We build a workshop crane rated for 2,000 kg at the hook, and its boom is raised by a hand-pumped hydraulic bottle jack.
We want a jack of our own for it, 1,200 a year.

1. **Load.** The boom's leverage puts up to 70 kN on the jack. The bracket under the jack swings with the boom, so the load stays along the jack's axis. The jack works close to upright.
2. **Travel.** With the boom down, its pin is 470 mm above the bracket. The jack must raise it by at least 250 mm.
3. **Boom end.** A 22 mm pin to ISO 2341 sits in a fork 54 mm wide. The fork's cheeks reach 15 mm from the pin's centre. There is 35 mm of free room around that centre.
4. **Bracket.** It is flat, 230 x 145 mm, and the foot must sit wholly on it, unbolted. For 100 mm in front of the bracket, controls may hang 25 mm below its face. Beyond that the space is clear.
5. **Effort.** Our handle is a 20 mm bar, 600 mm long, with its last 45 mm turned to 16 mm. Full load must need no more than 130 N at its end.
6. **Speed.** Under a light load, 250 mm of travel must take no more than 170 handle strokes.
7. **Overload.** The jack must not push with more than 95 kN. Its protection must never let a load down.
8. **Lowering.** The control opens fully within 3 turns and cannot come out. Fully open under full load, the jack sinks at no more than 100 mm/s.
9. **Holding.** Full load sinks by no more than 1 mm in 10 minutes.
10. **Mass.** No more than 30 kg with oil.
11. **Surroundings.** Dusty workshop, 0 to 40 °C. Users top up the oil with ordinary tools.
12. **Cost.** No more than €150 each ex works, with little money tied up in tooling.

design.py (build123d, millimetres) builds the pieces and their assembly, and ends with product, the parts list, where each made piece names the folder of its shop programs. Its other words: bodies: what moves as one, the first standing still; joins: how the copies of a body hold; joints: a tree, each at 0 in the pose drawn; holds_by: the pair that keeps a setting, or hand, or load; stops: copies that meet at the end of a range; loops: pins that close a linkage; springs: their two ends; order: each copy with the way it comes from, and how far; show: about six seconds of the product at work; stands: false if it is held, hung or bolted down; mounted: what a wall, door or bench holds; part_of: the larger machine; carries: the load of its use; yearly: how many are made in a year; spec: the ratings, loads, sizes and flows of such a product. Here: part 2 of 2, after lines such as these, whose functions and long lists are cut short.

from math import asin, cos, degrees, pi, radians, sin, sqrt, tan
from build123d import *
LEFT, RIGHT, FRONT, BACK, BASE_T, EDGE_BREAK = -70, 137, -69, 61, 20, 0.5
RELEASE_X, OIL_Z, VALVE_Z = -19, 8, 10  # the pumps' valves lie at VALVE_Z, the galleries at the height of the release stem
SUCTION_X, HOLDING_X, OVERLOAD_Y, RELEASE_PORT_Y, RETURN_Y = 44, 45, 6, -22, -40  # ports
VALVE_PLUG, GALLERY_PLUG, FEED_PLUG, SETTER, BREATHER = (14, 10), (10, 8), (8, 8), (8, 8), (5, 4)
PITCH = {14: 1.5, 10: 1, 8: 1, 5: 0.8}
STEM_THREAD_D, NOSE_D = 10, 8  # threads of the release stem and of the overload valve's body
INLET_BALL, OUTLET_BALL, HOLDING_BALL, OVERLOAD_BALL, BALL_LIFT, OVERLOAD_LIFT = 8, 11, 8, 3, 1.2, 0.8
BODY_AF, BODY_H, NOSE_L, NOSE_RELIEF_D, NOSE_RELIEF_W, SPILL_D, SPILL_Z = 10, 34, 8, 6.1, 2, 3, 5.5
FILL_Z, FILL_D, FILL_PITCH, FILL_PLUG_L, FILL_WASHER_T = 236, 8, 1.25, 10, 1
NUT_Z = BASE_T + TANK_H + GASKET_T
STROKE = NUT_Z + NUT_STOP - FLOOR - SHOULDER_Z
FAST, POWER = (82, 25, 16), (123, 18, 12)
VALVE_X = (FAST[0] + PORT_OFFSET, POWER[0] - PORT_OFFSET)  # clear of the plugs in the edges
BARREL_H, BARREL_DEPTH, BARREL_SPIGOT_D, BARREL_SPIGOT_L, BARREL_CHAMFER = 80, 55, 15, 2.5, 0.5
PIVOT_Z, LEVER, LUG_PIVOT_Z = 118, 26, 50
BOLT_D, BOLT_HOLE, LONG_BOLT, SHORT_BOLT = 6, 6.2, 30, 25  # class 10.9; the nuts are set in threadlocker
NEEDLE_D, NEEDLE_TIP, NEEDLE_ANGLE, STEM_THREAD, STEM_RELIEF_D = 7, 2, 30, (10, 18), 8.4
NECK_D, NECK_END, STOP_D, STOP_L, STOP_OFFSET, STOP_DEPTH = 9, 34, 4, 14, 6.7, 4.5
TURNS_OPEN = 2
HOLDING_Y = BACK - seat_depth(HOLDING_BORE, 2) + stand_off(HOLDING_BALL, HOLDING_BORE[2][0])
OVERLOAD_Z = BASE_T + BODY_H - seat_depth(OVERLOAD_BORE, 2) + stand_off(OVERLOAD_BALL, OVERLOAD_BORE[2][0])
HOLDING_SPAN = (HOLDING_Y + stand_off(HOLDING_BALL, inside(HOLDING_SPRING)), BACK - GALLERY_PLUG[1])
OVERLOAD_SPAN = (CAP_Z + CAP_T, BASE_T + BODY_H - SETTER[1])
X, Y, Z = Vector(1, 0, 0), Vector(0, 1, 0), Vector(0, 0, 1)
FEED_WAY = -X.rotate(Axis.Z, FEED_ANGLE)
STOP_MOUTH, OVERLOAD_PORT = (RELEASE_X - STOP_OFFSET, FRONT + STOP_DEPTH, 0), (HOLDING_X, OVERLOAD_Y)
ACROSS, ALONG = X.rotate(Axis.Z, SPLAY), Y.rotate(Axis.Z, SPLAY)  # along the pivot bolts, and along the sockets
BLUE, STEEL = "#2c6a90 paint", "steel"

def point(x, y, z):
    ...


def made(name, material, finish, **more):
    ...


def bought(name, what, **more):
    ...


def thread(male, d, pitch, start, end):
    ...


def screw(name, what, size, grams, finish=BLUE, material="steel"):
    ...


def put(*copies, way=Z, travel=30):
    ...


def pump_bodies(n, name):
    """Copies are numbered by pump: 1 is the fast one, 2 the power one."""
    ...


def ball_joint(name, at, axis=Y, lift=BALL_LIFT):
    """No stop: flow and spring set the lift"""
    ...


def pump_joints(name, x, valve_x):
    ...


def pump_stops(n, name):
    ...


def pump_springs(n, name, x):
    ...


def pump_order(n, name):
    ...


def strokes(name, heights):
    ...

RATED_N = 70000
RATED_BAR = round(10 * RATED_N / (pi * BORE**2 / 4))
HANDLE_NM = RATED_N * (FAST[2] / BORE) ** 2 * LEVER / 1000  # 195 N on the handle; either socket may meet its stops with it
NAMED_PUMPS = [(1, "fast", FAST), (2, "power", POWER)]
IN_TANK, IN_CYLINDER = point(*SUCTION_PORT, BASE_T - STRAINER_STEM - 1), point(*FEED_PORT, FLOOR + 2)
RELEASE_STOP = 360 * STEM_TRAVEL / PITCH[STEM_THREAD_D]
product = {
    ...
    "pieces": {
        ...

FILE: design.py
        **made("Socket tube", "structural steel S355", BLUE),
        **made("Tail plate", "structural steel S355", BLUE),
        **made("Link", "structural steel S355", BLUE),
        **made("Lug", "structural steel S355", BLUE),
        **made("Socket sleeve", "alloy steel 42CrMo4", "zinc steel"),
        **made("Lug sleeve", "alloy steel 42CrMo4", "zinc steel"),

        **made("Release stem", "steel C45", BLUE, threads=[thread(True, STEM_THREAD_D, PITCH[STEM_THREAD_D], (0, 0, STEM_THREAD[0]), (0, 0, STEM_THREAD[1]))]),
        **made("Knob", "bakelite", "black plastic"),
        **made("Overload body", "free-cutting steel 11SMnPb30", STEEL, threads=[thread(True, NOSE_D, PITCH[NOSE_D], (0, 0, -NOSE_L), (0, 0, -NOSE_RELIEF_W))]),
        **made("Spring cap", "free-cutting steel 11SMnPb30", STEEL),
        **made("Inlet spring", "spring steel", STEEL),
        **made("Outlet spring", "spring steel", STEEL),
        **made("Holding spring", "spring steel", STEEL),
        **made("Overload spring", "spring steel", STEEL),
        **bought("Socket bolt", f"ISO4017 M6x{LONG_BOLT}", finish=BLUE),
        **bought("Lug bolt", f"ISO4017 M6x{SHORT_BOLT}", finish=BLUE),
        **bought("Socket nut", "ISO4032 M6", finish=BLUE),
        **bought("Lug nut", "ISO4032 M6", finish=BLUE),
        **bought("Inlet ball", f"BALL {INLET_BALL}"),
        **bought("Outlet ball", f"BALL {OUTLET_BALL}"),
        **bought("Holding ball", f"BALL {HOLDING_BALL}"),
        **bought("Overload ball", f"BALL {OVERLOAD_BALL}"),
        **screw("Overload screw", "DIN 913 set screw", SETTER, 2, STEEL),  # set in threadlocker; the plugs go in with sealant
        **bought("Stop pin", f"ISO 8752 spring pin {STOP_D}x{STOP_L}", material="spring steel", finish="blackened steel", grams=0.8),
        **screw("Valve plug", "DIN 906 taper screw plug", VALVE_PLUG, 9),
        **screw("Gallery plug", "DIN 906 taper screw plug", GALLERY_PLUG, 4),
        **screw("Feed plug", "DIN 906 taper screw plug", FEED_PLUG, 2.5),
        **screw("Breather", "sintered breather plug", BREATHER, 2, "brass", "brass"),
        **bought("Fill plug", "ISO 1207 slotted screw M8x10", material="steel", finish=BLUE, grams=8,
                 threads=[thread(True, FILL_D, FILL_PITCH, (0, 0, 0), (0, 0, -FILL_PLUG_L))]),
        **{f"{name} weld": {"bought": "welding wire ISO 14341 G3Si1, laid as a fillet", "material": "steel", "finish": BLUE, "grams": grams}
           for name, grams in (("Reservoir", 13), ("Fast barrel", 5), ("Power barrel", 4))},
        **bought("Fill washer", "sealing washer 8x12x1", material="PA6", finish=BLUE, grams=0.1),
        **bought("Strainer", "barbed push-in suction strainer 6 mm", material="PA6", finish="white plastic", grams=0.5),
        **bought("Cup seal", "asymmetric U-cup piston seal 48x63x10, 400 bar", material="TPU", finish="#d9b23a plastic", grams=12),
        **bought("Cup washer", "DIN 988 support washer 45x55x3", material="steel", finish=STEEL, grams=18),
        **bought("Circlip", "DIN 471 circlip 45x1.75", material="spring steel", finish="blackened steel", grams=8, flexible=True),
        **bought("Reservoir gasket", "flat sealing ring 104x111x1", material="PA6", finish=BLUE, grams=1.4),
        **bought("Foot O-ring", "ORING 64x2", material="rubber NBR"),
        **bought("Ram O-ring", "ORING 57x3", material="rubber NBR"),
        **bought("Stem O-ring", "ORING 9.5x1.5", material="rubber NBR"),
        **bought("Overload O-ring", "ORING 6x1.5", material="rubber NBR"),
        **bought("Fast O-ring", "ORING 12.5x2", material="rubber NBR"),
        **bought("Power O-ring", "ORING 8.5x2", material="rubber NBR"),
        **bought("Fast backup ring", "scarf-cut back-up ring 12.8x16x1.3", material="PTFE", finish="white plastic", grams=0.2, flexible=True),
        **bought("Power backup ring", "scarf-cut back-up ring 8.8x12x1.3", material="PTFE", finish="white plastic", grams=0.2, flexible=True),
    },
    "bodies": {
        "frame": ["Base-1"],
        "ram": ["Ram-1", "Guide collar-1", "Backup ring-1", "Cup seal-1", "Cup washer-1", "Circlip-1"],
        "release": ["Release stem-1", "Stem O-ring-1", "Knob-1"],
        "holding": ["Holding ball-1"],
        "overload": ["Overload ball-1", "Spring cap-1"],
        **pump_bodies(1, "fast"), **pump_bodies(2, "power"),
    },
    "joins": [
        *[[copy, "Base-1", "weld"] for copy in ("Reservoir-1", "Fast barrel-1", "Power barrel-1", "Lug-1", "Lug-2")],  # MIG fillets; the lugs' 5 mm beads are not drawn
        *[[f"Socket saddle-{n}", f"{piece}-{n}", "weld"] for piece in ("Socket tube", "Tail plate") for n in (1, 2)],  # the tube's seam fills the step round the saddle; the tail plate's is dressed flush
        *[[f"{name} weld-1", "Base-1", "weld"] for name in ("Reservoir", "Fast barrel", "Power barrel")],
        ["Fill boss-1", "Reservoir-1", "weld"],  # all round, from inside
        ["Strainer-1", "Base-1", "press"], ["Stop pin-1", "Base-1", "press"],
        ["Knob-1", "Release stem-1", "overmould"],  # on the stem's knurl
    ],

    "joints": [
        # Trapped oil holds the ram, which can also turn until the boom pin is in
        {"name": "lift", "type": "slide", "on": "frame", "moves": "ram", "at": point(0, 0, NUT_Z), "axis": Z, "range": [0, STROKE], "holds_by": "load"},
        {"name": "release", "type": "screw", "on": "frame", "moves": "release", "at": point(RELEASE_X, FRONT, OIL_Z), "axis": -Y,
         "pitch": PITCH[STEM_THREAD_D], "range": [0, RELEASE_STOP]},
        ball_joint("holding", (HOLDING_X, HOLDING_Y, OIL_Z)), ball_joint("overload", (*OVERLOAD_PORT, OVERLOAD_Z), Z, OVERLOAD_LIFT),
        *pump_joints("fast", FAST[0], VALVE_X[0]), *pump_joints("power", POWER[0], VALVE_X[1]),
    ],
    "loops": [{"between": [f"{name} links", f"{name} socket"], "at": point(pump[0], 0, PIVOT_Z) + ALONG * LEVER, "axis": ACROSS}
              for _, name, pump in NAMED_PUMPS],
    "stops": [
        {"joint": "lift", "at": 0, "between": ["Ram-1", "Base-1"]},
        {"joint": "lift", "at": STROKE, "between": ["Guide collar-1", "Top nut-1"]},
        {"joint": "release", "at": 0, "between": ["Release stem-1", "Base-1"]},
        {"joint": "release", "at": RELEASE_STOP, "between": ["Release stem-1", "Stop pin-1"]},
        *[stop for n, name, _ in NAMED_PUMPS for stop in pump_stops(n, name)],
    ],
    "springs": [
        *[spring for (n, name, _), x in zip(NAMED_PUMPS, VALVE_X) for spring in pump_springs(n, name, x)],
        {"copy": "Holding spring-1", "from": ["holding", point(HOLDING_X, HOLDING_SPAN[0], OIL_Z)], "to": ["frame", point(HOLDING_X, HOLDING_SPAN[1], OIL_Z)]},
        {"copy": "Overload spring-1", "from": ["overload", point(*OVERLOAD_PORT, OVERLOAD_SPAN[0])], "to": ["frame", point(*OVERLOAD_PORT, OVERLOAD_SPAN[1])]},
    ],
    "order": [
        {"put": ["Base-1"]},
        put("Fast barrel-1"), put("Fast barrel weld-1", travel=BARREL_H), put("Power barrel-1"), put("Power barrel weld-1", travel=BARREL_H),
        put("Lug-1", "Lug-2"),  # once the barrels are welded all round; a jig that plugs into their bores holds the lugs
        {"group": "reservoir", "steps": [{"put": ["Reservoir-1"]}, put("Fill boss-1", way=-Y, travel=15)]},
        put("@reservoir"),  # centred for welding by a mandrel screwed into the well
        put("Reservoir weld-1", travel=NUT_Z),
        *[put(f"{part}-1", f"{part}-2", way=Y, travel=80) for part in ("Inlet ball", "Inlet spring", "Outlet ball", "Outlet spring", "Valve plug")],
        *[put(copy, way=Y, travel=45) for copy in ("Holding ball-1", "Holding spring-1", "Gallery plug-3")],
        put("Gallery plug-1", "Gallery plug-2", way=X, travel=10), put("Feed plug-1", way=-FEED_WAY, travel=20),
        {"group": "overload", "steps": [{"put": ["Overload body-1"]}, put("Overload O-ring-1", way=-Z, travel=10), *[
            put(copy, travel=BODY_H) for copy in ("Overload ball-1", "Spring cap-1", "Overload spring-1", "Overload screw-1")]]},
        put("@overload", travel=NUT_Z),  # by a socket on an extension
        put("Strainer-1", travel=NUT_Z),
        {"group": "release", "steps": [{"put": ["Release stem-1"]}, put("Knob-1", way=-Y), put("Stem O-ring-1", way=Y, travel=35)]},
        put("@release", way=-Y, travel=40), put("Stop pin-1", way=-Z, travel=15),
        {"group": "cylinder", "steps": [{"put": ["Cylinder-1"]}, put("Foot O-ring-1", way=-Z, travel=10)]},
        put("@cylinder", travel=NUT_Z),  # screwed home in threadlocker, by a key in its slots
        {"group": "ram", "steps": [{"put": ["Ram-1"]}, *[put(copy, way=-Z, travel=50) for copy in
                                                         ("Guide collar-1", "Backup ring-1", "Cup seal-1", "Cup washer-1", "Circlip-1")]]},  # collar in threadlocker
        put("@ram", travel=NUT_Z),
        {"group": "nut", "steps": [{"put": ["Top nut-1"]}, put("Ram O-ring-1", travel=15), put("Reservoir gasket-1", way=-Z)]},
        put("@nut", travel=190),
        *pump_order(1, "fast"), *pump_order(2, "power"),
        put("Fill washer-1", way=-Y, travel=10), put("Fill plug-1", way=-Y, travel=15), put("Breather-1", way=Y, travel=10),
    ],
    "show": [
        *strokes("fast", (60, 120, 180)),
        {"move": {"fast pump": 0, "fast outlet": 0, "holding": 0}, "seconds": 0.2},
        *strokes("power", (215, 250)),
        {"move": {"power pump": 0, "power outlet": 0, "holding": 0, "release": 360 * TURNS_OPEN}, "seconds": 0.6},
        {"move": {"lift": 0}, "seconds": 1.2},
        {"move": {"release": 0}, "seconds": 0.5},
    ],
    "carries": [{"on": ["Ram-1"], "newtons": RATED_N}],
    "spec": {
        "loads": [*[{"in": copy, "bar": RATED_BAR} for copy in ("Cylinder-1", "Fast barrel-1", "Power barrel-1")],
                  *[{"joint": f"{name} pump", "newton_metres": HANDLE_NM} for _, name, _ in NAMED_PUMPS]],
        "flows": [
            *[{"of": "hydraulic oil", "bar": RATED_BAR, "in": IN_TANK, "out": IN_CYLINDER,
               "open": {f"{name} inlet": BALL_LIFT, f"{name} outlet": BALL_LIFT, "holding": BALL_LIFT},
               "shut": {f"{name} inlet": 0, f"{name} outlet": 0, "holding": 0}} for _, name, _ in NAMED_PUMPS],
            {"of": "hydraulic oil", "bar": RATED_BAR, "in": IN_CYLINDER, "out": IN_TANK, "open": {"release": 360 * TURNS_OPEN}, "shut": {"release": 0}},
        ],
    },
}
